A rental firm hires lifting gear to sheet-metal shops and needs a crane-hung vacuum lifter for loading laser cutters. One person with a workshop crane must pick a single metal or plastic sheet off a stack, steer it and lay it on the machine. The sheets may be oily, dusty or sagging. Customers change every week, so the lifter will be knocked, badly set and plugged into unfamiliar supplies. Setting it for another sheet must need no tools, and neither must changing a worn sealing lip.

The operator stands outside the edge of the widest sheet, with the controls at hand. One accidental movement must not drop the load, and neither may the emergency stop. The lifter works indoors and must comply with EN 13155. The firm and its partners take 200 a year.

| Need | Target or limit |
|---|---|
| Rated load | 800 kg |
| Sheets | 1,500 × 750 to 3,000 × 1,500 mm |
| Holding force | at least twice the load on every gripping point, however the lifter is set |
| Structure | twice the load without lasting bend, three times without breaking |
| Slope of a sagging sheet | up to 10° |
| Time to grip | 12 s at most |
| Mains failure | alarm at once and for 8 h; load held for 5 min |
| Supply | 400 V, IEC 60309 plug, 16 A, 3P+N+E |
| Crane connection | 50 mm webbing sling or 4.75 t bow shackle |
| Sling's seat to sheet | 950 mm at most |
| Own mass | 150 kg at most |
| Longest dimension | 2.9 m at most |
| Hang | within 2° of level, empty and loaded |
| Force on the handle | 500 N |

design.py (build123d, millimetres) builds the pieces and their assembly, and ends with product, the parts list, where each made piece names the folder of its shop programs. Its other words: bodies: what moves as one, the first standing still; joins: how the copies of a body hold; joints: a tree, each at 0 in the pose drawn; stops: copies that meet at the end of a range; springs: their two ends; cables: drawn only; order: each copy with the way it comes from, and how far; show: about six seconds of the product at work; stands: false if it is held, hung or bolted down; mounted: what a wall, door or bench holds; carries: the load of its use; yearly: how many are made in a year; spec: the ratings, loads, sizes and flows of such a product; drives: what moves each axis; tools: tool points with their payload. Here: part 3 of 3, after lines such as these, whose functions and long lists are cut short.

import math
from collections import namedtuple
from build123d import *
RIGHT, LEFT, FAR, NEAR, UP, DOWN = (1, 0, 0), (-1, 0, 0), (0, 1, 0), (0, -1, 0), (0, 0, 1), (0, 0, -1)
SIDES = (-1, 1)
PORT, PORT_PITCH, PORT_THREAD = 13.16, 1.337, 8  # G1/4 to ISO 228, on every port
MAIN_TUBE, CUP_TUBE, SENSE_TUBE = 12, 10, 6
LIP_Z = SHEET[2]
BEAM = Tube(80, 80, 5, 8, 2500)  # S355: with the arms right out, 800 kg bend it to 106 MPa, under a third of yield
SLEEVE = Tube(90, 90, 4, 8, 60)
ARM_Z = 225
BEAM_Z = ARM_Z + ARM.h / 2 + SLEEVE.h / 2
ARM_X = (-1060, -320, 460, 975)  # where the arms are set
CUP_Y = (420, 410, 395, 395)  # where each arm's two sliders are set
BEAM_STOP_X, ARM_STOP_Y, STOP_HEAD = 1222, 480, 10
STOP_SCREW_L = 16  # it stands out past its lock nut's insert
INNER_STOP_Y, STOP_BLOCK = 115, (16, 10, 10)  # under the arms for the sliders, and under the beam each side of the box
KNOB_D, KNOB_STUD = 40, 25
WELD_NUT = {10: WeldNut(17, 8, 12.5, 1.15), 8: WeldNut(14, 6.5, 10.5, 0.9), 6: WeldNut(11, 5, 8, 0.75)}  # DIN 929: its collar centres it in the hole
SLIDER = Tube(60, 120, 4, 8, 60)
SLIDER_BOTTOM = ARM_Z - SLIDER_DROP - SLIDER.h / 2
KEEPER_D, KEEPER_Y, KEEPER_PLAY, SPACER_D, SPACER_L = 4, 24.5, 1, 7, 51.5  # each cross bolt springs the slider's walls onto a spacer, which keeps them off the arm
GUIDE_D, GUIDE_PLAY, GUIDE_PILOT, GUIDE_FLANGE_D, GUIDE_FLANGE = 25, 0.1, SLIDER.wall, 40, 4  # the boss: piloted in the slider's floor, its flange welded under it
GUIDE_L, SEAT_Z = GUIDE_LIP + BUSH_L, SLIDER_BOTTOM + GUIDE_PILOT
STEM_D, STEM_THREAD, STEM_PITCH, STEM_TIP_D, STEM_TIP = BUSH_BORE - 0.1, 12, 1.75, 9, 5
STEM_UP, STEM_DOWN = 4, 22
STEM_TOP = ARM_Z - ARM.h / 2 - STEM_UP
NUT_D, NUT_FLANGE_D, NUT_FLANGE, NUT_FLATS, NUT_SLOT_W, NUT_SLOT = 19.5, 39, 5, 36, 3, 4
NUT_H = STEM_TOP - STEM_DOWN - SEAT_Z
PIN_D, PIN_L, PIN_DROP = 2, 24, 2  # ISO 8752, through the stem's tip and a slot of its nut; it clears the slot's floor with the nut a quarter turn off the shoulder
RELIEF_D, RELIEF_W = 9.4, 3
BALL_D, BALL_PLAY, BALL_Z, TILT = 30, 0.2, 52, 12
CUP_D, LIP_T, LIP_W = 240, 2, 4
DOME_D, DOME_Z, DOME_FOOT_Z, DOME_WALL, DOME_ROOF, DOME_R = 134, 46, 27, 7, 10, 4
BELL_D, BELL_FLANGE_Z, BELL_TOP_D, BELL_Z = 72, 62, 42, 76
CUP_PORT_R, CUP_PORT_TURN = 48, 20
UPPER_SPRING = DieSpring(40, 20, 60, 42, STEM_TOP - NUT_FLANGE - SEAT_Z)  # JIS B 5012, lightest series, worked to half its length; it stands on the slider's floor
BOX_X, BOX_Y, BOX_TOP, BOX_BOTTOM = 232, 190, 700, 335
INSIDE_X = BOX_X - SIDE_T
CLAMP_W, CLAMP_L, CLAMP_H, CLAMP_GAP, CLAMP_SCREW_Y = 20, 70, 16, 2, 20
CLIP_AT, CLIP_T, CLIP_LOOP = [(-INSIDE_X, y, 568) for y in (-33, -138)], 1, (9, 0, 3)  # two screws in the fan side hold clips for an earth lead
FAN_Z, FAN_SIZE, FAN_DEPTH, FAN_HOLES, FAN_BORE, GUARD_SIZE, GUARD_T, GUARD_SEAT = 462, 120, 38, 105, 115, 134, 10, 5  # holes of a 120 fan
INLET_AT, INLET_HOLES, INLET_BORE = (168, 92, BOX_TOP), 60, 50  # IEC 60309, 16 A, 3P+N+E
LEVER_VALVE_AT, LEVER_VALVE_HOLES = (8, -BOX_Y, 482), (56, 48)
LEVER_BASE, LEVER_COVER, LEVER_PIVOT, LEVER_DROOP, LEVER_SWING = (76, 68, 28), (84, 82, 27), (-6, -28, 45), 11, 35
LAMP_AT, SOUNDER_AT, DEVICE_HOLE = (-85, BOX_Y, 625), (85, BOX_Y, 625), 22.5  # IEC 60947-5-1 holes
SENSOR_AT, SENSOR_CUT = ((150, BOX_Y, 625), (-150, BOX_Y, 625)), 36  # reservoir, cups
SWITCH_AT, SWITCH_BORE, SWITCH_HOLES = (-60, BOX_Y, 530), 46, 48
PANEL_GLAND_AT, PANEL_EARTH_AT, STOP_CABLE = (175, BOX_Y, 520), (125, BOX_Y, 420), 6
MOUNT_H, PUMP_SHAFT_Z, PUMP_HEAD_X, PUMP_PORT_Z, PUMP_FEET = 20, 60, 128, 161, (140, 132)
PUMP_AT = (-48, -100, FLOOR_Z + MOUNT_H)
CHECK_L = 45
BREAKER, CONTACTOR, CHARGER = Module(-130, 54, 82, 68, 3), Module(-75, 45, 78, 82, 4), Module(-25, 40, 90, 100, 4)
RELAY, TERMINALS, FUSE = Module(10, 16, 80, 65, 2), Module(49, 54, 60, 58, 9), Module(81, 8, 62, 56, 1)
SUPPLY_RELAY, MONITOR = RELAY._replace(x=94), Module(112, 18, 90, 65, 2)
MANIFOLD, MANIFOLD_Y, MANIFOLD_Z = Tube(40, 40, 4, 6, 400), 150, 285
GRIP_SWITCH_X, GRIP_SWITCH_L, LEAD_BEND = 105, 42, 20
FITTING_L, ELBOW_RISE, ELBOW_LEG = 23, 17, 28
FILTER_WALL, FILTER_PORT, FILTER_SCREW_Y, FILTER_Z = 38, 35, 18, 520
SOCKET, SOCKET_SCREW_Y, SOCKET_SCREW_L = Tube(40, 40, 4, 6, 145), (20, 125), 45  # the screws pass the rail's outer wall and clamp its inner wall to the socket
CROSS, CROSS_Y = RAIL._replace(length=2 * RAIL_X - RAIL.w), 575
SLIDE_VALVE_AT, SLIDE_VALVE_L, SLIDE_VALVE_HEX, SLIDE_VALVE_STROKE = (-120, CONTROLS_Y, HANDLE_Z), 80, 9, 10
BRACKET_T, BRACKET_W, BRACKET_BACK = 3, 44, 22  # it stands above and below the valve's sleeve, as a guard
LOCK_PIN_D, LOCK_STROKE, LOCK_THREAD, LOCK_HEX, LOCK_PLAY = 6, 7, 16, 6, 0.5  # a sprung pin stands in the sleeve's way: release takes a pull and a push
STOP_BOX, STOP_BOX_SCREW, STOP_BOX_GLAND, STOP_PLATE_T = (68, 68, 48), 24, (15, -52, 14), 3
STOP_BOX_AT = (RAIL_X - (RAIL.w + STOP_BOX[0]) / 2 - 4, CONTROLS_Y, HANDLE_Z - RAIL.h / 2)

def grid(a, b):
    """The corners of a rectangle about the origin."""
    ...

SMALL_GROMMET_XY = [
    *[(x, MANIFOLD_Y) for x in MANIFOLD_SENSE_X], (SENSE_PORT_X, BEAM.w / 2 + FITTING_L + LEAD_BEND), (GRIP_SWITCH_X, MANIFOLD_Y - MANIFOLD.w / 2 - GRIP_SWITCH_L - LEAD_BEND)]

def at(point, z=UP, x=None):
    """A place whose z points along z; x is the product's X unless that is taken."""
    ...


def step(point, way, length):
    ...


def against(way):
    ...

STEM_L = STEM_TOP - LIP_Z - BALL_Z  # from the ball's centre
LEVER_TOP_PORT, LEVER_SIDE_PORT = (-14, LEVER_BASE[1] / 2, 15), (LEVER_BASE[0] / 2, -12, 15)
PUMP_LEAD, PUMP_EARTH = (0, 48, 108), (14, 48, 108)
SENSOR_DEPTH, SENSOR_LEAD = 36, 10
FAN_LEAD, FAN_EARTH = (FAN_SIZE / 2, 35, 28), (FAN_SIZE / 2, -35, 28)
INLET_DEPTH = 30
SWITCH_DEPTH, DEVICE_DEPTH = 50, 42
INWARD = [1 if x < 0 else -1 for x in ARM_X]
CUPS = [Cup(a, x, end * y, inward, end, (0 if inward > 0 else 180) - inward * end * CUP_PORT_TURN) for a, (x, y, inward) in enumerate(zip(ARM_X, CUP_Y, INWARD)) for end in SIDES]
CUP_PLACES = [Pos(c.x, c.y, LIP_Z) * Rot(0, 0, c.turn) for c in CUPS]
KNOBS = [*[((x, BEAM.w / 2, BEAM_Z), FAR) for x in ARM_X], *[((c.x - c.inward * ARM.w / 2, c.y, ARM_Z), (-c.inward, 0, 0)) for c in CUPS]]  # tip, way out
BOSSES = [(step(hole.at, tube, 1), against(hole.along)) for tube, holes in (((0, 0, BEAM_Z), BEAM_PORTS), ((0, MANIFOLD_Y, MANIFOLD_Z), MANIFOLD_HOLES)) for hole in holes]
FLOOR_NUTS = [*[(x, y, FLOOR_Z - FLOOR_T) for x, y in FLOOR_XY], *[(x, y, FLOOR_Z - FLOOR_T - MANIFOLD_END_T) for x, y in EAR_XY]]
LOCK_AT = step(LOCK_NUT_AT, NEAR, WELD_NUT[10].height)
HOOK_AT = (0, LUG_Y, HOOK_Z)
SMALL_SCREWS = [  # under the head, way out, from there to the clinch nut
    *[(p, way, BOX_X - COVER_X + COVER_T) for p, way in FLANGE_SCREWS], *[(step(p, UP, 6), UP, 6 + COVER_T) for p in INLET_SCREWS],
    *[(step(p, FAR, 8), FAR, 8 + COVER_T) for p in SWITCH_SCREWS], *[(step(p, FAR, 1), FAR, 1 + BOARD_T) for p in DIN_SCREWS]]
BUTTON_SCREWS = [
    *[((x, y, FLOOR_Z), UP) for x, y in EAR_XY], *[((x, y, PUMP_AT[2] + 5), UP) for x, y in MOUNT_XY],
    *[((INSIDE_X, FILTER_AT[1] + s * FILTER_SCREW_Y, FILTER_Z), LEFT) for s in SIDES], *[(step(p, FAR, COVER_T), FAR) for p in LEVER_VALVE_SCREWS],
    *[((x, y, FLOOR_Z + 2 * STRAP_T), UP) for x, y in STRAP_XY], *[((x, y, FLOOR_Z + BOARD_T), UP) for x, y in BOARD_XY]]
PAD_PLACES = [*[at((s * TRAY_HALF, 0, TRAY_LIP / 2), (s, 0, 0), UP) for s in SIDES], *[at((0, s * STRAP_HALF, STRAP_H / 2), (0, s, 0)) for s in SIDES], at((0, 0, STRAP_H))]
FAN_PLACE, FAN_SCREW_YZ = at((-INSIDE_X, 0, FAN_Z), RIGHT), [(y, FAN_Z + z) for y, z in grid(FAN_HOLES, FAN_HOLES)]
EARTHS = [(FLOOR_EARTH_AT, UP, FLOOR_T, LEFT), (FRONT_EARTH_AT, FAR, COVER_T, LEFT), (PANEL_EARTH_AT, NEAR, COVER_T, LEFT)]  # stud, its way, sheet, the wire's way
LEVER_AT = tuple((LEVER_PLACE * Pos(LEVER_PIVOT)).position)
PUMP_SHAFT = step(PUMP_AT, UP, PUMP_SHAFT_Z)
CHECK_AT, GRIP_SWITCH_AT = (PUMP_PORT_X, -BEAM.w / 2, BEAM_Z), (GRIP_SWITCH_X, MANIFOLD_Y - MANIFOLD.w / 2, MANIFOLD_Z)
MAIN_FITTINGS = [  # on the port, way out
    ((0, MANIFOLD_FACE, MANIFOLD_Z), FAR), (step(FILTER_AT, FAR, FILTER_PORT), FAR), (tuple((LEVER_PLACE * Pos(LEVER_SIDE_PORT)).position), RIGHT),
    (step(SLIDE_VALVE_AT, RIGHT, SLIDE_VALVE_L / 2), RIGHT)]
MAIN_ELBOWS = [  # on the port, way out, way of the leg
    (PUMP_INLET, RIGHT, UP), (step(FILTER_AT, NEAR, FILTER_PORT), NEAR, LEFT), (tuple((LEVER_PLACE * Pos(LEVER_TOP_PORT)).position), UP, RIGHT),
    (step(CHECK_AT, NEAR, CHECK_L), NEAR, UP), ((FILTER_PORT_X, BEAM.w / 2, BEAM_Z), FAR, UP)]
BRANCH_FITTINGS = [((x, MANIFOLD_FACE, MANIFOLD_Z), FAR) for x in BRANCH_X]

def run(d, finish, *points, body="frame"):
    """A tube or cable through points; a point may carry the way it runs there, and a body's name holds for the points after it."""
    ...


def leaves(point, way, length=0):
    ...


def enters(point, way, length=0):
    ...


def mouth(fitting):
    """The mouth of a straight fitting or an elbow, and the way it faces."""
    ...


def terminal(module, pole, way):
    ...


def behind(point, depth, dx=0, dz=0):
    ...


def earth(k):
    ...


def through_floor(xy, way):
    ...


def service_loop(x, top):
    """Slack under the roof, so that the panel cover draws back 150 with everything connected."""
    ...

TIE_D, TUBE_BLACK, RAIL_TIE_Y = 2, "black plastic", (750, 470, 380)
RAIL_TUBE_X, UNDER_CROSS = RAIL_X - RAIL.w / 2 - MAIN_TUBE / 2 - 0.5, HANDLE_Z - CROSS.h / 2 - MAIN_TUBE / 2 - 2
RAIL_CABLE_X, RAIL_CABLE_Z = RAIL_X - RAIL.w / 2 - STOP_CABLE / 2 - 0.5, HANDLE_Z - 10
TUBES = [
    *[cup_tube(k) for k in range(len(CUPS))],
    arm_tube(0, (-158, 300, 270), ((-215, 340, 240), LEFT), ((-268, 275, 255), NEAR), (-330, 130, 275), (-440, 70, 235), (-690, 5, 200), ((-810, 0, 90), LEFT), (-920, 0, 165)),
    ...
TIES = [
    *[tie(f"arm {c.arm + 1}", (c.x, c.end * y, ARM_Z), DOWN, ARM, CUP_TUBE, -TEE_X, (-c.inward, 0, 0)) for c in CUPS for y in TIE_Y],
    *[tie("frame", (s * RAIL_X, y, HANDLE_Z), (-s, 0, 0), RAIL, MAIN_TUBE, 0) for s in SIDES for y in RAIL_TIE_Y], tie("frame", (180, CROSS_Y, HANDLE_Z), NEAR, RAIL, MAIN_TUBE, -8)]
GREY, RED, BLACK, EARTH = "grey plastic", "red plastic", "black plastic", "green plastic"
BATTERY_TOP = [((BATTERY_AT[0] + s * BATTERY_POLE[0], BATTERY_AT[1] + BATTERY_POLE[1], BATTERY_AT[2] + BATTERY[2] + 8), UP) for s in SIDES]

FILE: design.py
# 400 V 3N~, 16 A inlet > main switch > 4 A breaker (4 x 1.5 mm2) > phase monitor, and contactor > pump (1.1 A, 5 A at start) and fan (230 V, 0.12 A, 2 x 0.75 mm2).
# 230 V from the breaker > charger, 13.8 V 2.9 A. One output is dead without mains; the other, behind a diode, floats the 12 V 4.5 Ah battery through a 4 A fuse (1.5 mm2).
# 12 V from the mains alone, 0.4 A: phase monitor > pump's thermal cut-out > stop button > relay 1's contact > contactor coil, so each of them stops pump and fan.
#   The reservoir switch (on at -75, off at -79 kPa) works relay 1. Relay 2 hangs behind the stop button and the charger's battery-low contact: it is in only while all is well.
# 12 V from the battery, 0.1 A: grip switch (closes beyond -5 kPa in the manifold) > cup switch, lamp and sounder. A parked lifter draws nothing; with a load on, the alarm lives 54 h.
#   The ready lamp needs the cups beyond -72 kPa and relay 2 in. Otherwise the sounder works: at once on loss of mains or a phase, a trip, the stop button or a low battery.
# Earth: inlet > terminal block, whose feet earth rail and mounting plate > frame, each cover, pump and fan by a wire of its own. Grey and black cables hold two to six cores.
WIRES = [
    run(8, GREY, (step(step(INLET_AT, DOWN, INLET_DEPTH), LEFT, 6), DOWN), (125, 80, 580), (20, 80, 560), enters(*behind(SWITCH_AT, SWITCH_DEPTH, 12))),
    run(8, GREY, behind(SWITCH_AT, SWITCH_DEPTH, -12), ((-90, 98, 585), UP), ((-100, 60, 630), NEAR), ((-112, 22, 585), DOWN), enters(*terminal(BREAKER, 1, UP))),
    run(8, GREY, terminal(BREAKER, 2, DOWN), ((-110, 55, 368), RIGHT), enters(*terminal(CONTACTOR, 1, DOWN))),
    run(8, GREY, terminal(CONTACTOR, 2, UP), ((-68, 5, 545), NEAR), enters(step(PUMP_AT, PUMP_LEAD, 1), UP)),
    run(4, GREY, terminal(CONTACTOR, 3, UP), (-115, 70, 535), (-185, 90, 525), enters(tuple((FAN_PLACE * Pos(FAN_LEAD)).position), FAR)),
    run(6, GREY, terminal(BREAKER, 0, DOWN), ((-75, 72, 372), RIGHT), enters(*terminal(CHARGER, 3, DOWN))),
    run(3, RED, terminal(FUSE, 0, UP), (100, 20, 545), (125, -45, 520), enters(*BATTERY_TOP[0])),
    run(3, RED, terminal(CHARGER, 1, DOWN), ((30, 40, 362), RIGHT), enters(*terminal(FUSE, 0, DOWN))),
    run(3, BLACK, terminal(CHARGER, 0, UP), (25, 10, 560), (160, -45, 545), enters(*BATTERY_TOP[1])),
    run(5, GREY, terminal(CHARGER, 0, DOWN), ((14, 62, 378), RIGHT), enters(*terminal(TERMINALS, 6, DOWN))),
    run(4, GREY, terminal(RELAY, 0, DOWN), ((30, 44, 390), RIGHT), enters(*terminal(TERMINALS, 4, DOWN))),
    run(4, GREY, terminal(RELAY, 1, UP), ((-26, 62, 528), LEFT), enters(*terminal(CONTACTOR, 0, UP))),
    run(6, GREY, terminal(BREAKER, 1, DOWN), (-112, 85, 360), ((20, 118, 358), RIGHT), (100, 92, 365), enters(*terminal(MONITOR, 0, DOWN))),
    run(4, GREY, terminal(MONITOR, 0, UP), ((103, 50, 512), LEFT), enters(*terminal(SUPPLY_RELAY, 1, UP))),
    run(4, GREY, terminal(SUPPLY_RELAY, 1, DOWN), ((72, 36, 392), LEFT), enters(*terminal(TERMINALS, 3, DOWN))),
    run(SENSE_TUBE, BLACK, leaves(GRIP_SWITCH_AT, NEAR, GRIP_SWITCH_L), ((*SMALL_GROMMET_XY[3], MANIFOLD_Z + LEAD_BEND), UP), through_floor(SMALL_GROMMET_XY[3], UP)[1],
        ((75, 64, 376), LEFT), enters(*terminal(TERMINALS, 5, DOWN))),
    run(STOP_CABLE, BLACK, terminal(TERMINALS, 6, UP), (42, 32, 560), *service_loop(45, 655), (150, 125, 535), enters(PANEL_GLAND_AT, NEAR, 14), leaves(PANEL_GLAND_AT, FAR, 26),
        (180, 275, 470), (200, 325, 520), *[((RAIL_CABLE_X, y, RAIL_CABLE_Z), FAR) for y in RAIL_TIE_Y[:0:-1]], ((RAIL_CABLE_X, CROSS_Y, UNDER_CROSS), FAR),
        ((RAIL_CABLE_X, RAIL_TIE_Y[0], RAIL_CABLE_Z), FAR), (step(STOP_BOX_AT, STOP_BOX_GLAND, 1), FAR)),
    run(4, BLACK, terminal(TERMINALS, 3, UP), *service_loop(110, 680), enters(*behind(SENSOR_AT[0], SENSOR_DEPTH, dz=-SENSOR_LEAD))),
    run(4, BLACK, terminal(TERMINALS, 8, UP), (-20, 55, 550), (-125, 55, 600), *service_loop(-150, 688)[1:], enters(*behind(SENSOR_AT[1], SENSOR_DEPTH, dz=-SENSOR_LEAD))),
    *[run(2.4, colour, terminal(TERMINALS, pole, UP), *service_loop(x + 4 * s, top), enters(*behind(device, DEVICE_DEPTH, 4 * s)))
      for device, pole, x, top in ((LAMP_AT, 7, -70, 685), (SOUNDER_AT, 5, 80, 685)) for s, colour in ((-1, RED), (1, BLACK))],
    run(3, EARTH, (step(step(step(INLET_AT, DOWN, INLET_DEPTH), LEFT, 6), FAR, 12), DOWN), (162, 100, 560), ((135, 105, 480), LEFT), (100, 90, 540), ((82, 66, 562), (-1, -1, 0)), enters(*terminal(TERMINALS, 1, UP))),
    run(3, EARTH, terminal(TERMINALS, 1, DOWN), (66, 95, 362), enters(*earth(0))),
    run(3, EARTH, terminal(TERMINALS, 0, UP), (60, -10, 590), (-100, -15, 600), (-205, 0, 565), *[(tuple((at(p, RIGHT, DOWN) * Pos(CLIP_LOOP)).position), NEAR) for p in CLIP_AT],
        (-195, -172, 535), (-120, -178, 440), enters(*earth(1))),
    run(3, EARTH, terminal(TERMINALS, 0, DOWN), (80, 75, 378), (62, 140, 400), ((40, 172, 465), UP), ((58, 178, 492), RIGHT), (76, 182, 450), enters(*earth(2))),
    run(3, EARTH, terminal(TERMINALS, 2, UP), (50, 5, 535), (-10, -45, 530), enters(step(PUMP_AT, PUMP_EARTH, 1), UP)),
    run(3, EARTH, terminal(TERMINALS, 2, DOWN), (40, 95, 375), (-140, 100, 380), (-192, 90, 415), enters(tuple((FAN_PLACE * Pos(FAN_EARTH)).position), FAR)),
]


# ---------------------------------------------------------------- the product

def copies(piece, *numbers):
    return [f"{piece}-{n}" for n in numbers]


def span(piece, first, last):
    return copies(piece, *range(first, last + 1))


def share(piece, n, each):
    """The copies of a piece that the n-th arm or cup takes."""
    return span(piece, (n - 1) * each + 1, n * each)


def put(names, way=None, travel=40):
    names = [names] if isinstance(names, str) else names
    return {"put": names, "from": way, "travel": travel} if way else {"put": names}


def group(name, *steps):
    return {"group": name, "steps": list(steps)}


def thread(male, d, pitch, start, way, length):
    return {"male": male, "d": d, "pitch": pitch, "from": start, "to": step(start, way, length)}


def made(folder, material, finish=None, **more):
    return {"folder": folder, "material": material, "finish": finish or YELLOW, **more}


def bought(name, finish, material, grams, *threads):
    return {"bought": name, "finish": finish, "material": material, "grams": grams, **({"threads": list(threads)} if threads else {})}


def port(point, way, depth=10):
    return thread(False, PORT, PORT_PITCH, point, way, depth)


YELLOW, ZINC, STEEL = "#f2c40c paint", "zinc steel", "mild steel S235"
STUD = thread(True, PORT, PORT_PITCH, (0, 0, 0), DOWN, PORT_THREAD)
DEVICE_THREAD = thread(True, 22, 1, (0, 0, 0), DOWN, 18)
PUMP_NAME = "oil-free twin rocking-piston vacuum pump with motor, 400 V 370 W, 100 L/min, -86 kPa, thermal cut-out, restarts under vacuum"

LEVER_NAME, SLIDE_NAME = "hand lever valve 3/2 G1/4, normally open, spring return", "hand slide valve 3/2 G1/4 with detents"
FAN_NAME, SWITCH_NAME, GAUGE_NAME = "axial fan with external-rotor motor, 120 x 38, 230 V 20 W", "rotary main switch 4-pole 400 V 20 A", "vacuum gauge 63, 0 to -100 kPa, front flange"
LOCK_NAME, STOP_NAME = "spring-loaded indexing plunger M10, pin 6, stroke 7", "emergency stop station, IP65, latching button, break contact 12 V 3 A"
FILTER_NAME, TAPE_NAME = "vacuum filter and water trap G1/4, 10 micron, clear bowl, brass inserts", "self-adhesive EPDM foam tape"

PIECES = {
    "Beam": made("beam", "structural steel S355"), "Bulkhead": made("bulkhead", STEEL), "Fan side": made("fan_side", STEEL), "Vent side": made("vent_side", STEEL),
    "Port boss": made("port_boss", STEEL), "Stop block": made("stop_block", STEEL),
    "Lug": made("lug", "structural steel S355"), "Floor": made("floor", STEEL), "Clamp block": made("clamp_block", STEEL),
    "Front cover": made("front_cover", "steel DC01"), "Panel cover": made("panel_cover", "steel DC01"),
    "Warning plate": made("warning_plate", "aluminium 5052-H32", "black paint"),
    "Sleeve": made("sleeve", STEEL), "Crossarm": made("crossarm", STEEL), "Slider": made("slider", STEEL),
    "Guide boss": made("guide_boss", STEEL), "Stop plate": made("stop_plate", STEEL),
    "Stem": made("stem", "steel C45", ZINC, threads=[thread(True, STEM_THREAD, STEM_PITCH, (0, 0, STEM_L - STEM_TIP), DOWN, NUT_H - STEM_TIP - RELIEF_W)]),
    "Stem nut": made("stem_nut", "free-cutting steel 11SMnPb30", ZINC, threads=[thread(False, STEM_THREAD, STEM_PITCH, (0, 0, 0), DOWN, NUT_H)]),
    "Lower spring": made("lower_spring", "spring steel", "steel"),
    "Swivel bell": made("swivel_bell", "free-cutting steel 11SMnPb30", ZINC), "Cup base": made("cup_base", "aluminium A356", "black paint"),
    "Cup seal": made("cup_seal", "rubber NBR", "#2a7fc0 rubber"),
    "Handle socket": made("handle_socket", STEEL), "Handle rail": made("handle_rail", "structural steel S355"), "Cross member": made("cross_member", STEEL),
    "Grip bar": made("grip_bar", STEEL), "Valve bracket": made("valve_bracket", STEEL), "Manifold": made("manifold", STEEL), "Manifold end": made("manifold_end", STEEL),
    "Mounting plate": made("mounting_plate", "galvanised steel DX51D", ZINC), "Battery strap": made("battery_strap", "galvanised steel DX51D", ZINC),
    "Battery tray": made("battery_tray", "galvanised steel DX51D", ZINC),
    "Clamp bolt": {"bought": "ISO4017 M8x20", "finish": YELLOW}, "Cross bolt": {"bought": "ISO4762 M4x60", "finish": ZINC}, "Stop screw": {"bought": f"ISO4762 M6x{STOP_SCREW_L}", "finish": ZINC},
    "Stop nut": {"bought": "ISO7040 M6"}, "Gauge screw": {"bought": "ISO4762 M3x10"}, "Gauge nut": {"bought": "ISO10511 M3"},
    "Bell screw": {"bought": "ISO4762 M6x30", "finish": ZINC}, "Tee screw": {"bought": "ISO4762 M3x16"},
    "Socket screw": bought(f"socket head cap screw M8, {SOCKET_SCREW_L} long, threaded to the head", "blackened steel", "bolt steel 23MnB4", 21, thread(True, 8, 1.25, (0, 0, 0), DOWN, SOCKET_SCREW_L)),
    "Fan screw": {"bought": "ISO4762 M4x55", "finish": "blackened steel"}, "Fan nut": {"bought": "ISO10511 M4"}, "Earth nut": {"bought": "ISO4032 M4"},
    "Cover screw": {"bought": "ISO7380 M4x12", "finish": "blackened steel"}, "Button screw": {"bought": "ISO7380 M6x12"},
    "Clinch nut": {"bought": "CLINCH M4"}, "Earth stud": {"bought": "STUD M4x12"}, "Guard screw": {"bought": "ISO4762 M4x10"},
    "Upper spring": bought(f"compression die spring JIS B 5012, {UPPER_SPRING.outer} x {UPPER_SPRING.bore}, free length {UPPER_SPRING.free}, {UPPER_SPRING.rate} N/mm, ends ground", YELLOW, "spring steel", 150),
    "Guide bush": bought("oiled sintered bronze bush ISO 2795, 16 x 20 x 25", "bronze", "sintered bronze", 19),
    "Stem pin": bought(f"spring pin ISO 8752, {PIN_D} x {PIN_L}", "blackened steel", "spring steel", 0.4), "Spacer": bought(f"steel spacer tube 7 x 4.3, cut to {SPACER_L}", ZINC, STEEL, 10),
    "Sealing washer": bought("bonded seal M6, steel with NBR lip", ZINC, STEEL, 0.4), "Cable clip": bought("P-clip for cable 3", "white plastic", "PA6", 0.4),
    "Front seal": bought(f"{TAPE_NAME} 19 x 3", "black foam", "foam", 4), "Panel seal": bought(f"{TAPE_NAME} 19 x 3, shorter", "black foam", "foam", 4),
    "Lug seal": bought(f"{TAPE_NAME} 12 x 3", "black foam", "foam", 2),
    "Earth terminal": bought("crimp ring terminal M4, 1.5 mm2", "tin", "copper", 1), "Toothed washer": bought("toothed lock washer DIN 6798 A 4.3", ZINC, "spring steel", 0.12),
    "Knob nut": bought("weld nut DIN 929 M10", YELLOW, STEEL, 10, thread(False, 10, 1.5, (0, 0, 0), UP, WELD_NUT[10].height)),
    "Socket nut": bought("weld nut DIN 929 M8", YELLOW, STEEL, 6, thread(False, 8, 1.25, (0, 0, 0), UP, WELD_NUT[8].height)),
    "Floor nut": bought("weld nut DIN 929 M6", YELLOW, STEEL, 3, thread(False, 6, 1, (0, 0, 0), UP, WELD_NUT[6].height)),
    "Star knob": bought("star knob 40, steel stud M10 x 25", BLACK, STEEL, 42, thread(True, 10, 1.5, (0, 0, 0), UP, KNOB_STUD)),
    "Grip": bought("handle grip for 22 tube", "black rubber", "rubber", 45), "Tube plug": bought("ribbed tube plug 30 x 30", BLACK, "LDPE", 5),
    "Cup elbow": bought("push-in swivel elbow G1/4 to tube 10", BLACK, "brass", 28, STUD), "Main elbow": bought("push-in swivel elbow G1/4 to tube 12", "light grey plastic", "brass", 34, STUD),
    "Main fitting": bought("push-in fitting G1/4 to tube 12", "nickel", "brass", 30, STUD), "Branch fitting": bought("push-in fitting G1/4 to tube 10", "nickel", "brass", 22, STUD),
    "Valve fitting": bought("push-in fitting G1/4 with long stud to tube 12", "nickel", "brass", 32, thread(True, PORT, PORT_PITCH, (0, 0, 0), DOWN, PORT_THREAD + BRACKET_T)),
    "Sense fitting": bought("push-in fitting G1/4 to tube 6", "nickel", "brass", 18, STUD), "Drain plug": bought("hexagon plug G1/4 with seal", "brass", "brass", 20, STUD),
    "Tee": bought("push-in tee for tube 10, with fixing lug", BLACK, "PBT-GF30", 22),
    "Slide valve": bought(SLIDE_NAME, "nickel", "brass", 110, *[port((0, 0, s * SLIDE_VALVE_L / 2), (0, 0, -s), 9) for s in SIDES]),
    "Slide valve sleeve": bought(SLIDE_NAME, "blue anodised aluminium", "aluminium", 50),
    "Release lock": bought(LOCK_NAME, ZINC, STEEL, 12, thread(True, 10, 1.5, (0, 0, 0), DOWN, LOCK_THREAD)), "Release lock pin": bought(LOCK_NAME, BLACK, STEEL, 12),
    "Lever valve": bought(LEVER_NAME, "black paint", "aluminium", 340, port(LEVER_TOP_PORT, NEAR), port(LEVER_SIDE_PORT, LEFT),
                          *[thread(False, 6, 1, (x, y, 0), UP, 13) for x, y in grid(*LEVER_VALVE_HOLES)]),
    "Lever valve cover": bought(LEVER_NAME, "#9c1f24 paint", "aluminium", 220), "Valve lever": bought(LEVER_NAME, "chrome", STEEL, 55), "Lever tip": bought(LEVER_NAME, "#1f6fd0 plastic", "ABS", 3),
    "Lever valve label": bought(LEVER_NAME, "aluminium", "aluminium", 3),
    "Vacuum pump": bought(PUMP_NAME, "aluminium", "aluminium", 7400, *[port((s * PUMP_HEAD_X, 0, PUMP_PORT_Z), (-s, 0, 0)) for s in SIDES]),
    "Pump rotor": bought(PUMP_NAME, "steel", STEEL, 1500),
    "Rubber mount": bought("anti-vibration mount 25 x 20, M6 stud and M6 thread", "black rubber", "rubber NR", 25, thread(True, 6, 1, (0, 0, 0), DOWN, 8), thread(False, 6, 1, (0, 0, MOUNT_H), DOWN, 9)),
    "Check valve": bought("check valve G1/4 for vacuum", "brass", "brass", 75, STUD, port((0, 0, CHECK_L), DOWN)),
    "Silencer": bought("exhaust silencer G1/4", "bronze", "sintered bronze", 40, STUD),
    "Filter": bought(FILTER_NAME, "grey plastic", "PA6", 230, *[port((0, s * FILTER_PORT, 0), (0, -s, 0)) for s in SIDES],
                     *[thread(False, 6, 1, (-FILTER_WALL, s * FILTER_SCREW_Y, 0), RIGHT, 11) for s in SIDES]),
    "Filter bowl": bought(FILTER_NAME, "clear", "PA6", 90),
    "Grip switch": bought("mechanical vacuum switch G1/4, closes at -5 kPa, 12 V 2 A", "brass", "brass", 80, STUD),
    "Gauge": bought(GAUGE_NAME, "chrome", "stainless steel 304", 170), "Gauge dial": bought(GAUGE_NAME, "white paint", "aluminium", 8),
    "Vacuum switch": bought("digital vacuum switch 12 V 0.5 W, 0 to -101 kPa, two outputs with window mode, panel clip", "dark grey plastic", "ABS", 60),
    "Fan": bought(FAN_NAME, "black paint", "aluminium", 430), "Fan impeller": bought(FAN_NAME, BLACK, "PBT-GF30", 110), "Fan guard": bought("finger guard with dust mat for 120 fan, IP43", BLACK, "ABS", 55),
    "Battery": bought("sealed lead-acid battery 12 V 4.5 Ah", "dark grey plastic", "ABS", 1450), "Battery pad": bought("self-adhesive EPDM foam pad 25 x 70 x 4", "black foam", "foam", 1),
    "DIN rail": bought("top-hat rail EN 60715 35 x 7.5, 302 long", ZINC, STEEL, 108), "End clamp": bought("end clamp for top-hat rail", "light grey plastic", "PA6 V0", 10),
    "Battery fuse": bought("fuse terminal with 4 A fuse 5 x 20, rail clip", BLACK, "PA6 V0", 20),
    "Breaker": bought("circuit breaker 3P+N 400 V 4 A, rail clip", "white plastic", "PA6 V0", 340),
    "Contactor": bought("contactor 400 V 9 A with auxiliary pole, coil 12 V 3 W, rail clip", "dark grey plastic", "PA6 V0", 380),
    "Charger": bought("power supply and battery charger 230 V to 13.8 V 40 W, mains-only and battery outputs, battery-low contact, short-circuit proof, rail clip", "blue plastic", "PC V0", 300),
    "Relay": bought("relay 12 V 0.5 W, two 8 A changeovers, in socket, rail clip", "orange plastic", "PA6 V0", 70),
    "Phase monitor": bought("phase failure relay 3 x 400 V 2 W, 5 A changeover, rail clip", "light grey plastic", "PA6 V0", 75),
    "Terminal block": bought("terminal block, 6 double-deck ways and 3 earth, rail clip", "light grey plastic", "PA6 V0", 90),
    "Mains inlet": bought("appliance inlet IEC 60309 400 V 16 A 3P+N+E", "#d3121c plastic", "PA6 V0", 150),
    "Main switch": bought(SWITCH_NAME, "light grey plastic", "PA6 V0", 150), "Main switch knob": bought(SWITCH_NAME, RED, "PA6 V0", 15),
    "Ready lamp": bought("LED signal lamp 22, green, 12 V 0.3 W", "green plastic", "PC V0", 18, DEVICE_THREAD),
    "Alarm sounder": bought("flashing buzzer 22, red, 12 V 0.5 W", RED, "PC V0", 22, DEVICE_THREAD),
    "Stop button": bought(STOP_NAME, RED, "PC V0", 45),
    "Stop box": bought(STOP_NAME, "yellow plastic", "PC V0", 95, *[thread(False, 4, 0.7, (s * STOP_BOX_SCREW, 0, 0), UP, 9) for s in SIDES]),
    "Panel nut": bought("fixing nut M22 x 1", BLACK, "PA6", 3, thread(False, 22, 1, (0, 0, 0), UP, 7)),
    "Gland": bought("cable gland M20 x 1.5", "light grey plastic", "PA6", 11, thread(True, 20, 1.5, (0, 0, 0), DOWN, 10)),
    "Cable gland": bought("cable gland M20 x 1.5 with reducing seal", "light grey plastic", "PA6", 12, thread(True, 20, 1.5, (0, 0, 0), DOWN, 10)),
    "Gland nut": bought("gland lock nut M20 x 1.5", "light grey plastic", "PA6", 3, thread(False, 20, 1.5, (0, 0, 0), UP, 6)),
    "Cover grommet": bought("grommet 18 / 12 for 1.5 sheet", "black rubber", "rubber", 1), "Floor grommet": bought("grommet 18 / 6 for 3 sheet", "black rubber", "rubber", 2),
    "Side grommet": bought("grommet 18 / 12 for 6 plate", "black rubber", "rubber", 2), "Main grommet": bought("grommet 18 / 12 for 3 sheet", "black rubber", "rubber", 2),
    "Sling": {"bought": "webbing sling, 2 t", "finish": "#4a4436 fabric", "material": "fabric", "prop": True},
    "Sheet": {"bought": "steel sheet, the load", "finish": "#74747e paint", "material": STEEL, "prop": True},
}

ARMS_N, CUPS_N, KNOBS_N = range(1, len(ARM_X) + 1), range(1, len(CUPS) + 1), range(1, len(KNOBS) + 1)
FRONT_NUTS, PANEL_NUTS, DIN_NUTS = span("Clinch nut", 1, 8), span("Clinch nut", 9, 24), span("Clinch nut", 25, 26)
MODULES = ["Breaker-1", "Contactor-1", "Charger-1", "Relay-1", "Terminal block-1", "Battery fuse-1", "Relay-2", "Phase monitor-1", "End clamp-1", "End clamp-2"]
SIDE_PLATES, BOX_STOPS = ["Fan side-1", "Vent side-1"], span("Stop block", 9, 10)
FRONT_SEALS, PANEL_SEALS = [*span("Front seal", 1, 2), "Lug seal-1"], [*span("Panel seal", 1, 2), "Lug seal-2"]

BODIES = {
    "sling": ["Sling-1"], "sheet": ["Sheet-1"],
    **{f"arm {a}": [f"Sleeve-{a}", f"Crossarm-{a}", f"Knob nut-{a}", f"Tee-{a}", *share("Tee screw", a, 2), *share("Stop block", a, 2),
                    *share("Stop screw", a + 1, 2), *share("Stop nut", a + 1, 2)] for a in ARMS_N},
    **{f"slider {n}": [f"Slider-{n}", f"Guide boss-{n}", f"Guide bush-{n}", f"Knob nut-{n + 4}", f"Upper spring-{n}", f"Lower spring-{n}",
                       *share("Cross bolt", n, 2), *share("Spacer", n, 2)] for n in CUPS_N},
    **{f"stem {n}": [f"Stem-{n}", f"Stem nut-{n}", f"Stem pin-{n}"] for n in CUPS_N},
    **{f"cup {n}": [f"Cup base-{n}", f"Cup seal-{n}", f"Swivel bell-{n}", f"Cup elbow-{n}", *share("Bell screw", n, 3), *share("Sealing washer", n, 3)] for n in CUPS_N},
    **{f"knob {n}": [f"Star knob-{n}"] for n in KNOBS_N},
    "valve sleeve": ["Slide valve sleeve-1"], "lock pin": ["Release lock pin-1"], "valve lever": ["Valve lever-1", "Lever tip-1"], "switch knob": ["Main switch knob-1"],
    "pump rotor": ["Pump rotor-1"], "impeller": ["Fan impeller-1"],
}
BODIES["frame"] = [
    "Beam-1", *SIDE_PLATES, *MODULES, "Knob nut-13", *BOX_STOPS,
    *[f"{piece}-1" for piece in (
        "Lug", "Floor", "Front cover", "Panel cover", "Warning plate", "Cross member", "Grip bar", "Valve bracket", "Slide valve", "Valve fitting", "Release lock", "Manifold", "Drain plug", "Lever valve",
        "Lever valve cover", "Lever valve label", "Vacuum pump", "Check valve", "Silencer", "Filter", "Filter bowl", "Fan", "Battery", "Battery tray", "Battery strap", "Mounting plate",
        "DIN rail", "Mains inlet", "Main switch", "Gauge", "Gauge dial", "Grip switch", "Ready lamp", "Alarm sounder", "Stop plate", "Stop box", "Stop button", "Gland", "Cable gland",
        "Cover grommet", "Side grommet")],
    *[name for count, pieces in (
        (2, ("Stop screw", "Stop nut", "Bulkhead", "Clamp block", "Handle socket", "Handle rail", "Grip", "Manifold end", "Vacuum switch", "Panel nut", "Gland nut",
             "Main grommet", "Fan guard", "Cable clip", "Front seal", "Panel seal", "Lug seal")),
        (3, ("Gauge screw", "Gauge nut", "Sense fitting", "Earth stud", "Toothed washer", "Earth terminal", "Earth nut")),
        (4, ("Clamp bolt", "Socket nut", "Socket screw", "Tube plug", "Branch fitting", "Rubber mount", "Fan screw", "Floor grommet")), (6, ("Fan nut", "Guard screw")),
        (len(PAD_PLACES), ("Battery pad",)), (len(BOSSES), ("Port boss",)), (len(FLOOR_NUTS), ("Floor nut",)), (len(MAIN_FITTINGS), ("Main fitting",)), (len(MAIN_ELBOWS), ("Main elbow",)),
        (len(BUTTON_SCREWS), ("Button screw",)), (len(SMALL_SCREWS), ("Clinch nut",)), (len(SMALL_SCREWS + CLIP_AT), ("Cover screw",))) for piece in pieces for name in span(piece, 1, count)]]

# The welds are MIG; those of bulkheads, port bosses and the manifold's ends are airtight. The lug's tenons are welded from outside, clear of the covers' seals.
# Screws without a lock nut or toothed washer go in with thread locker, and all port threads with sealant.
JOINS = [
    *[[boss, tube, "weld"] for tube, bosses in (("Beam-1", span("Port boss", 1, 3)), ("Manifold-1", span("Port boss", 4, 11))) for boss in bosses],
    *[[nut, "Floor-1", "weld"] for nut in span("Floor nut", 1, 8)], *[[f"Floor nut-{n + 8}", f"Manifold end-{n}", "weld"] for n in (1, 2)],
    *[[f"Stop block-{n}", f"Crossarm-{c.arm + 1}", "weld"] for n, c in zip(CUPS_N, CUPS)], *[[stop, "Beam-1", "weld"] for stop in BOX_STOPS],
    *[[seal, sheet, "glue"] for seals, sheet in ((FRONT_SEALS, "Front cover-1"), (PANEL_SEALS, "Panel cover-1")) for seal in seals],
    *[[f"Battery pad-{n}", "Battery tray-1" if n <= 2 else "Battery strap-1", "glue"] for n in range(1, 6)],
    *[[f"Bulkhead-{n}", "Beam-1", "weld"] for n in (1, 2)],
    *[[piece, side, "weld"] for n, side in enumerate(SIDE_PLATES, 1) for piece in ("Lug-1", "Floor-1", f"Clamp block-{n}", f"Handle socket-{n}")],
    *[[nut, f"Handle socket-{n}", "weld"] for n in (1, 2) for nut in share("Socket nut", n, 2)],
    *[[piece, f"Handle rail-{n}", "weld"] for n in (1, 2) for piece in ("Cross member-1", "Grip bar-1")],
    ["Valve bracket-1", "Grip bar-1", "weld"], ["Knob nut-13", "Valve bracket-1", "weld"], ["Stop plate-1", "Handle rail-2", "weld"],
    *[[f"Manifold end-{n}", "Manifold-1", "weld"] for n in (1, 2)],
    *[[piece, f"Sleeve-{a}", "weld"] for a in ARMS_N for piece in (f"Crossarm-{a}", f"Knob nut-{a}")],
    *[[piece, f"Slider-{n}", "weld"] for n in CUPS_N for piece in (f"Knob nut-{n + 4}", f"Guide boss-{n}")],
    *[[f"Guide bush-{n}", f"Guide boss-{n}", "press"] for n in CUPS_N], *[[f"Stem pin-{n}", f"Stem-{n}", "press"] for n in CUPS_N],
    *[[f"Cup seal-{n}", f"Cup base-{n}", "snap"] for n in CUPS_N],  # stretched over the rim until its tongue drops into the groove
    *[[f"Grip-{n}", "Grip bar-1", "press"] for n in (1, 2)], *[[f"Tube plug-{n + k}", f"Handle rail-{n}", "press"] for n in (1, 2) for k in (0, 2)],  # the plugs' ribs are drawn flattened
    *[[nut, sheet, "press"] for nuts, sheet in ((FRONT_NUTS, "Front cover-1"), (PANEL_NUTS, "Panel cover-1"), (DIN_NUTS, "Mounting plate-1")) for nut in nuts],
    *[[f"Earth stud-{n}", sheet, "press"] for n, sheet in enumerate(("Floor-1", "Front cover-1", "Panel cover-1"), 1)],
    *[[module, "DIN rail-1", "snap"] for module in MODULES], *[[f"Vacuum switch-{n}", "Panel cover-1", "snap"] for n in (1, 2)],
    *[[grommet, "Floor-1", "snap"] for grommet in span("Floor grommet", 1, 4) + span("Main grommet", 1, 2)],
    ["Side grommet-1", "Vent side-1", "snap"], ["Cover grommet-1", "Front cover-1", "snap"], ["Warning plate-1", "Panel cover-1", "glue"],
]

ARM_END, BOX_END = BEAM_STOP_X - (STOP_HEAD + SLEEVE.length) / 2, BOX_X + CLAMP_W + SLEEVE.length / 2
SLIDER_OUT, SLIDER_IN = ARM_STOP_Y - (STOP_HEAD + SLIDER.length) / 2, INNER_STOP_Y + (STOP_BLOCK[1] + SPACER_D) / 2 + KEEPER_Y
CLOSEST = [math.sqrt(CUP_D ** 2 - (CUP_Y[a] - CUP_Y[a + 1]) ** 2) for a in (0, 2)]  # two arms whose cups meet
ARM_SPANS = [(-ARM_END, -BOX_END - CLOSEST[0]), (CLOSEST[0] - ARM_END, -BOX_END), (BOX_END, ARM_END - CLOSEST[1]), (BOX_END + CLOSEST[1], ARM_END)]
ARM_RANGES = [[low - x, high - x] for (low, high), x in zip(ARM_SPANS, ARM_X)]
ARM_ASIDE = [{"arm slide 2": ARM_RANGES[1][1]}, {"arm slide 1": ARM_RANGES[0][0]}, {"arm slide 4": ARM_RANGES[3][1]}, {"arm slide 3": ARM_RANGES[2][0]}]  # the neighbour makes way
ARM_STOPS = [(["Sleeve-1", "Stop screw-1"], ["Cup seal-1", "Cup seal-3"]), (["Cup seal-3", "Cup seal-1"], ["Sleeve-2", "Clamp block-1"]),
             (["Sleeve-3", "Clamp block-2"], ["Cup seal-5", "Cup seal-7"]), (["Cup seal-7", "Cup seal-5"], ["Sleeve-4", "Stop screw-2"])]
LOOSE = 360  # one turn frees a knob

JOINTS = [
    {"name": "hook", "type": "hinge", "on": "sling", "moves": "frame", "at": HOOK_AT, "axis": RIGHT, "range": [-15, 15], "slack": True, "holds_by": "hand"},
    {"name": "set down", "type": "slide", "on": "frame", "moves": "sheet", "at": (0, 0, LIP_Z), "axis": DOWN, "range": [0, 250], "loose": True},
    *[{"name": f"arm slide {a}", "type": "slide", "on": "frame", "moves": f"arm {a}", "at": (x, 0, BEAM_Z), "axis": RIGHT, "range": ARM_RANGES[a - 1],
       "after": {f"clamp {a}": LOOSE, **ARM_ASIDE[a - 1]}, "holds_by": [f"Star knob-{a}", "Beam-1"]} for a, x in zip(ARMS_N, ARM_X)],
    *[{"name": f"cup slide {n}", "type": "slide", "on": f"arm {c.arm + 1}", "moves": f"slider {n}", "at": (c.x, c.y, ARM_Z), "axis": (0, c.end, 0),
       "range": [SLIDER_IN - abs(c.y), SLIDER_OUT - abs(c.y)], "after": {f"clamp {n + 4}": LOOSE}, "holds_by": [f"Star knob-{n + 4}", f"Crossarm-{c.arm + 1}"]} for n, c in zip(CUPS_N, CUPS)],
    # As drawn the cups stand on the sheet and the springs carry the lifter; hanging empty, the stems stand 3 further out.
    *[{"name": f"plunge {n}", "type": "slide", "on": f"slider {n}", "moves": f"stem {n}", "at": (c.x, c.y, SEAT_Z), "axis": UP, "range": [-STEM_DOWN, STEM_UP],
       "holds_by": "load"} for n, c in zip(CUPS_N, CUPS)],
    # Nothing but its tube limits a cup's turning, to about a quarter turn each way
    *[{"name": f"swivel {n}", "type": "ball", "on": f"stem {n}", "moves": f"cup {n}", "at": (c.x, c.y, LIP_Z + BALL_Z), "axis": UP,
       "range": {"tilt": [-TILT, TILT], "lean": [-TILT, TILT], "turn": [-90, 90]}} for n, c in zip(CUPS_N, CUPS)],
    *[{"name": f"clamp {n}", "type": "screw", "on": f"arm {n}" if n in ARMS_N else f"slider {n - 4}", "moves": f"knob {n}", "at": tip, "axis": way, "pitch": 1.5,
       "range": [0, 9 * LOOSE], "comes_out": True} for n, (tip, way) in zip(KNOBS_N, KNOBS)],
    {"name": "release lock", "type": "slide", "on": "frame", "moves": "lock pin", "at": LOCK_AT, "axis": NEAR, "range": [0, LOCK_STROKE], "holds_by": "hand"},
    {"name": "release", "type": "slide", "on": "frame", "moves": "valve sleeve", "at": SLIDE_VALVE_AT, "axis": LEFT, "range": [0, SLIDE_VALVE_STROKE],
     "after": {"release lock": LOCK_STROKE}, "holds_by": ["Slide valve sleeve-1", "Slide valve-1"]},
    {"name": "isolate", "type": "hinge", "on": "frame", "moves": "valve lever", "at": LEVER_AT, "axis": LEFT, "range": [0, LEVER_SWING], "holds_by": "hand"},
    {"name": "mains", "type": "hinge", "on": "frame", "moves": "switch knob", "at": SWITCH_AT, "axis": FAR, "range": [0, 90], "holds_by": ["Main switch knob-1", "Main switch-1"]},
    {"name": "pump", "type": "hinge", "on": "frame", "moves": "pump rotor", "at": PUMP_SHAFT, "axis": RIGHT},
    {"name": "fan", "type": "hinge", "on": "frame", "moves": "impeller", "at": (FAN_DEPTH / 2 - INSIDE_X, 0, FAN_Z), "axis": RIGHT},
]

END_STOPS = [
    *[{"joint": f"arm slide {a}", "at": end, "between": pair} for a in ARMS_N for end, pair in zip(ARM_RANGES[a - 1], ARM_STOPS[a - 1])],
    *[{"joint": f"cup slide {n}", "at": SLIDER_OUT - abs(c.y), "between": [f"Slider-{n}", f"Stop screw-{n + 2}"]} for n, c in zip(CUPS_N, CUPS)],
    *[{"joint": f"cup slide {n}", "at": SLIDER_IN - abs(c.y), "between": [f"Spacer-{2 * n - (c.end > 0)}", f"Stop block-{n}"]} for n, c in zip(CUPS_N, CUPS)],
    *[{"joint": f"plunge {n}", "at": -STEM_DOWN, "between": [f"Stem nut-{n}", f"Guide boss-{n}"]} for n in CUPS_N],
    *[{"joint": f"plunge {n}", "at": STEM_UP, "between": [f"Stem nut-{n}", f"Crossarm-{c.arm + 1}"]} for n, c in zip(CUPS_N, CUPS)],
]

SPRINGS = [
    *[{"copy": f"Upper spring-{n}", "from": [f"slider {n}", (c.x, c.y, SEAT_Z)], "to": [f"stem {n}", (c.x, c.y, STEM_TOP - NUT_FLANGE)]} for n, c in zip(CUPS_N, CUPS)],
    *[{"copy": f"Lower spring-{n}", "from": [f"cup {n}", (c.x, c.y, LIP_Z + BELL_Z)], "to": [f"slider {n}", (c.x, c.y, SLIDER_BOTTOM - GUIDE_FLANGE)]} for n, c in zip(CUPS_N, CUPS)],
]


def slider_steps(n, c):
    """One slider with its stem and cup. A key from below screws the stem into its nut, up to the shoulder and back to the nearest slot; the pin then goes in through the slider's open end."""
    out, in_through_the_end = (-c.inward, 0, 0), [(0, 0, NUT_H + 3), (0, 60, 0)]
    return [
        group(f"stem {n}", put(f"Stem-{n}"), put(f"Swivel bell-{n}", UP, 160), put(f"Lower spring-{n}", UP, 130)),
        group(f"cup {n}", put(f"Cup base-{n}"), put(f"Cup seal-{n}", DOWN), put(f"Cup elbow-{n}", UP)),
        group(f"slider {n}", put(f"Slider-{n}"), put(f"Knob nut-{n + 4}", out), put(f"Guide boss-{n}", DOWN), put(f"Guide bush-{n}", DOWN),
              *[{"put": [f"{piece}-{n}"], "path": in_through_the_end} for piece in ("Upper spring", "Stem nut")], put(f"@stem {n}", DOWN, 100), put(f"Stem pin-{n}", FAR, 50),
              put(f"@cup {n}", DOWN), put(share("Sealing washer", n, 3), DOWN), put(share("Bell screw", n, 3), DOWN, 60),
              *[put(spacer, way, 15) for spacer, way in zip(share("Spacer", n, 2), (NEAR, FAR))], put(share("Cross bolt", n, 2), out, 70), put(f"Star knob-{n + 4}", out))]


def stop_steps(n, open_end):
    return [put(f"Stop screw-{n}", UP), {"put": [f"Stop nut-{n}"], "path": [(0, 0, -STOP_SCREW_L), step((0, 0, 0), open_end, 60)]}]


def arm_steps(a):
    mine = [(n, c) for n, c in zip(CUPS_N, CUPS) if c.arm == a - 1]
    return [*[s for n, c in mine for s in slider_steps(n, c)],
            group(f"arm {a}", put(f"Sleeve-{a}"), put(f"Crossarm-{a}", DOWN), put(f"Knob nut-{a}", FAR), put(share("Stop block", a, 2), DOWN), put(f"Tee-{a}", DOWN), put(share("Tee screw", a, 2), DOWN),
                  *[s for n, c in mine for s in (put(f"@slider {n}", (0, c.end, 0), 250), *stop_steps(n + 2, (0, c.end, 0)))]),
            put(f"@arm {a}", (-INWARD[a - 1], 0, 0), BEAM.length / 2 - abs(ARM_X[a - 1]) + CUP_D), put(f"Star knob-{a}", FAR)]


def earth_steps(n):
    """The sheet is masked round the stud, so the terminal lies on bare metal."""
    way = EARTHS[n - 1][1]
    return [put(f"Earth stud-{n}", against(way)), *[put(f"{piece}-{n}", way, 15) for piece in ("Earth terminal", "Toothed washer", "Earth nut")]]


def seal_steps(seals, toward_lug):
    return [put(seal, way, 10) for seal, way in zip(seals, (LEFT, RIGHT, toward_lug))]


def flange_nut_steps(side):
    return [put(share("Clinch nut", 2 * side + k, 4), way, 15) for k, way in ((1, RIGHT), (2, LEFT))]


# Each weldment (beam with box frame, manifold, handle, arms, sliders) is powder-coated after its last weld, before anything else goes on.
# The box frame is pushed up to a block under the beam and clamped; a second block then shuts it in.
ORDER = [
    put("Beam-1"), put("Port boss-1", NEAR), put(span("Port boss", 2, 3), FAR), put(BOX_STOPS[0], DOWN), put("Bulkhead-1", LEFT, 70), put("Bulkhead-2", RIGHT, 70),
    group("box frame", put("Floor-1"), earth_steps(1)[0], put(span("Floor nut", 1, 8), DOWN), put("Fan side-1", LEFT), put("Lug-1", RIGHT), put("Vent side-1", RIGHT),
          *[s for n, way in ((1, LEFT), (2, RIGHT)) for s in (put([f"Clamp block-{n}", f"Handle socket-{n}"], way), put(share("Socket nut", n, 2), way))]),
    put("@box frame", RIGHT, BEAM.length / 2 + 300), put(span("Clamp bolt", 1, 4), UP), put(BOX_STOPS[1], DOWN), *earth_steps(1)[1:],
    put("Check valve-1", NEAR), put("Main elbow-4", NEAR), put(["Main elbow-5", "Sense fitting-1"], FAR), put("Drain plug-1", DOWN),
    put(span("Floor grommet", 1, 4) + span("Main grommet", 1, 2), UP), put("Side grommet-1", RIGHT),
    group("manifold", put("Manifold-1"), put(span("Port boss", 4, 8), FAR), put(span("Port boss", 9, 10), UP), put("Port boss-11", NEAR), put("Manifold end-1", LEFT), put("Manifold end-2", RIGHT),
          put(span("Floor nut", 9, 10), DOWN, 12), put(span("Sense fitting", 2, 3), UP), put("Main fitting-1", FAR), put("Grip switch-1", NEAR),
          put(span("Branch fitting", 1, 4), FAR)),
    put("@manifold", DOWN, 130), put(span("Button screw", 1, 2), UP),
    put(["Fan-1", "Fan impeller-1"], RIGHT), put("Fan guard-1", LEFT), put(span("Fan screw", 1, 4), LEFT, 70), put(span("Cover screw", 27, 28), LEFT),
    put(span("Cable clip", 1, 2), RIGHT, 15), put(span("Fan nut", 1, 6), RIGHT, 15), put("Fan guard-2", RIGHT), put(span("Guard screw", 1, 4), RIGHT),
    group("filter", put(["Filter-1", "Filter bowl-1"]), put("Main fitting-2", FAR), put("Main elbow-2", NEAR)), put("@filter", RIGHT, 80), put(span("Button screw", 7, 8), LEFT),
    put(span("Rubber mount", 1, 4), UP),
    group("pump", put(["Vacuum pump-1", "Pump rotor-1"]), put("Silencer-1", LEFT), put("Main elbow-1", RIGHT)),
    put("@pump", NEAR, 200), put(span("Button screw", 3, 6), UP),
    group("tray", put("Battery tray-1"), put(span("Battery pad", 1, 2), UP)), put("@tray", NEAR, 180), put("Battery-1", NEAR, 150),
    group("strap", put("Battery strap-1"), put(span("Battery pad", 3, 5), RIGHT)), put("@strap", UP, 110), put(span("Button screw", 13, 14), UP),
    group("mounting plate", put("Mounting plate-1"), put(DIN_NUTS, NEAR, 15), put("DIN rail-1", FAR), put(span("Cover screw", 25, 26), FAR)),
    put("@mounting plate", FAR, 200), put(span("Button screw", 15, 16), UP), put(MODULES[:-2], FAR), put(MODULES[-2:], FAR),

    group("front cover", put("Front cover-1"), *flange_nut_steps(0), *earth_steps(2), put(["Gland-1", "Cover grommet-1"], NEAR), put("Gland nut-1", FAR, 20),
          put(["Lever valve-1", "Lever valve cover-1", "Lever valve label-1", "Valve lever-1", "Lever tip-1"], NEAR), put(span("Button screw", 9, 12), FAR),
          put("Main elbow-3", UP), put("Main fitting-3", RIGHT), *seal_steps(FRONT_SEALS, FAR)),
    put("@front cover", NEAR, 200), put(span("Cover screw", 1, 4), LEFT), put(span("Cover screw", 5, 8), RIGHT),
    group("panel cover", put("Panel cover-1"), *flange_nut_steps(1), put(span("Clinch nut", 17, 20), DOWN, 15), put(span("Clinch nut", 21, 24), NEAR, 15), *earth_steps(3),
          put(["Mains inlet-1", "Warning plate-1"], UP), put(span("Cover screw", 17, 20), UP), put(["Gauge-1", "Gauge dial-1"], FAR, 60), put(["Main switch-1", "Main switch knob-1"], FAR, 60),
          put(span("Gauge screw", 1, 3), FAR), put(span("Gauge nut", 1, 3), NEAR, 15), put(span("Cover screw", 21, 24), FAR),
          put([*span("Vacuum switch", 1, 2), "Ready lamp-1", "Alarm sounder-1", "Cable gland-1"], FAR, 60),
          put([*span("Panel nut", 1, 2), "Gland nut-2"], NEAR, 50), *seal_steps(PANEL_SEALS, NEAR)),
    put("@panel cover", FAR, 200), put(span("Cover screw", 9, 12), LEFT), put(span("Cover screw", 13, 16), RIGHT),
    group("handle", put("Handle rail-1"), put("Cross member-1", RIGHT), put("Grip bar-1", RIGHT, 160), put("Handle rail-2", RIGHT, 160),
          put("Valve bracket-1", NEAR), put("Knob nut-13", NEAR), put("Stop plate-1", DOWN),
          put(span("Tube plug", 1, 2), NEAR), put(span("Tube plug", 3, 4), FAR), put("Grip-1", LEFT, 120), put("Grip-2", RIGHT, 120),
          put(["Slide valve-1", "Slide valve sleeve-1"], UP), put("Valve fitting-1", LEFT), put("Main fitting-4", RIGHT), put(["Release lock-1", "Release lock pin-1"], NEAR),
          put(["Stop box-1", "Stop button-1"], UP), put(span("Guard screw", 5, 6), DOWN)),
    put("@handle", FAR, 220), put(span("Socket screw", 1, 2), LEFT, 60), put(span("Socket screw", 3, 4), RIGHT, 60),
    *[s for a in (2, 1, 3, 4) for s in arm_steps(a)], *stop_steps(1, LEFT), *stop_steps(2, RIGHT),
    {"put": ["Sling-1"], "in_place": "threaded"}, put("Sheet-1", DOWN),
]


def every(joint, numbers, value):
    return {f"{joint} {n}": value for n in numbers}


def lean(degrees):
    return {f"swivel {n}.tilt": c.end * degrees for n, c in zip(CUPS_N, CUPS)}


def pumping(turns):
    return {"pump": 360 * turns, "fan": 2 * 360 * turns}


SHOW = [
    {"move": {"release lock": LOCK_STROKE, "isolate": LEVER_SWING}, "seconds": 0.3},
    {"move": {"release": SLIDE_VALVE_STROKE, "isolate": 0, "set down": 200, **every("plunge", CUPS_N, -3), **every("clamp", KNOBS_N, LOOSE)}, "seconds": 0.7},
    {"move": {"arm slide 1": 230, "arm slide 2": -190, "arm slide 3": -150, "arm slide 4": -200, **every("cup slide", CUPS_N, -60), **lean(10)}, "seconds": 1.2},
    {"move": {**every("arm slide", ARMS_N, 0), **every("cup slide", CUPS_N, 0), **lean(0)}, "seconds": 1.2},
    {"move": {**every("clamp", KNOBS_N, 0), "set down": 0, **every("plunge", CUPS_N, 0)}, "seconds": 0.7},
    {"move": {"release": 0, **pumping(3)}, "seconds": 0.5, "steady": True},
    {"move": {"release lock": 0, "set down": 18, **every("plunge", CUPS_N, -18), **pumping(6)}, "seconds": 0.5},
    {"move": {"hook": 9, **pumping(10)}, "seconds": 0.7},
    {"move": {"hook": -6, **pumping(15)}, "seconds": 0.9},
    {"move": {"hook": 0, "set down": 0, **every("plunge", CUPS_N, 0), **pumping(19)}, "seconds": 0.7},
    {"move": {"release lock": LOCK_STROKE}, "seconds": 0.2},
    {"move": {"release": SLIDE_VALVE_STROKE}, "seconds": 0.3},
]


def passage(inlet, outlet):
    return {"of": "air", "bar": 0.8, "in": inlet, "out": outlet, "bore": 6}


FLOWS = [  # through a cup, the manifold, and the reservoir with its check valve
    passage((CUPS[0].x, CUPS[0].y, LIP_Z + 10), tuple((CUP_PLACES[0] * Pos(CUP_PORT_R + ELBOW_LEG - 5, 0, DOME_Z + ELBOW_RISE)).position)),
    passage(step(*BRANCH_FITTINGS[0], FITTING_L - 5), step(*MAIN_FITTINGS[0], FITTING_L - 5)),
    passage(step(*mouth(MAIN_ELBOWS[4]), -5), step(*mouth(MAIN_ELBOWS[3]), -5))]

product = {
    "name": "Vacuum sheet lifter, 800 kg, eight cups",
    "yearly": 200,
    "pieces": PIECES,
    "bodies": BODIES,
    "joins": JOINS,
    "joints": JOINTS,
    "stops": END_STOPS,
    "springs": SPRINGS,
    "cables": TUBES + TIES + WIRES,
    "drives": [{"joint": "pump", "by": ["Vacuum pump-1", "Pump rotor-1"], "rated": 2.5, "peak": 5, "speed": 8400},
               {"joint": "fan", "by": ["Fan-1", "Fan impeller-1"], "rated": 0.02, "peak": 0.03, "speed": 15600}],
    "tools": [{"on": f"Cup base-{n}", "at": (c.x, c.y, LIP_Z), "payload_kg": 100} for n, c in zip(CUPS_N, CUPS)],
    "carries": [{"on": span("Cup base", 1, 8), "newtons": 7850}],
    "stands": False,
    "mounted": ["Sling-1"],
    "order": ORDER,
    "show": SHOW,
    "spec": {"grams": 130000,
             "volts": 400, "watts": 600, "flows": FLOWS},
}
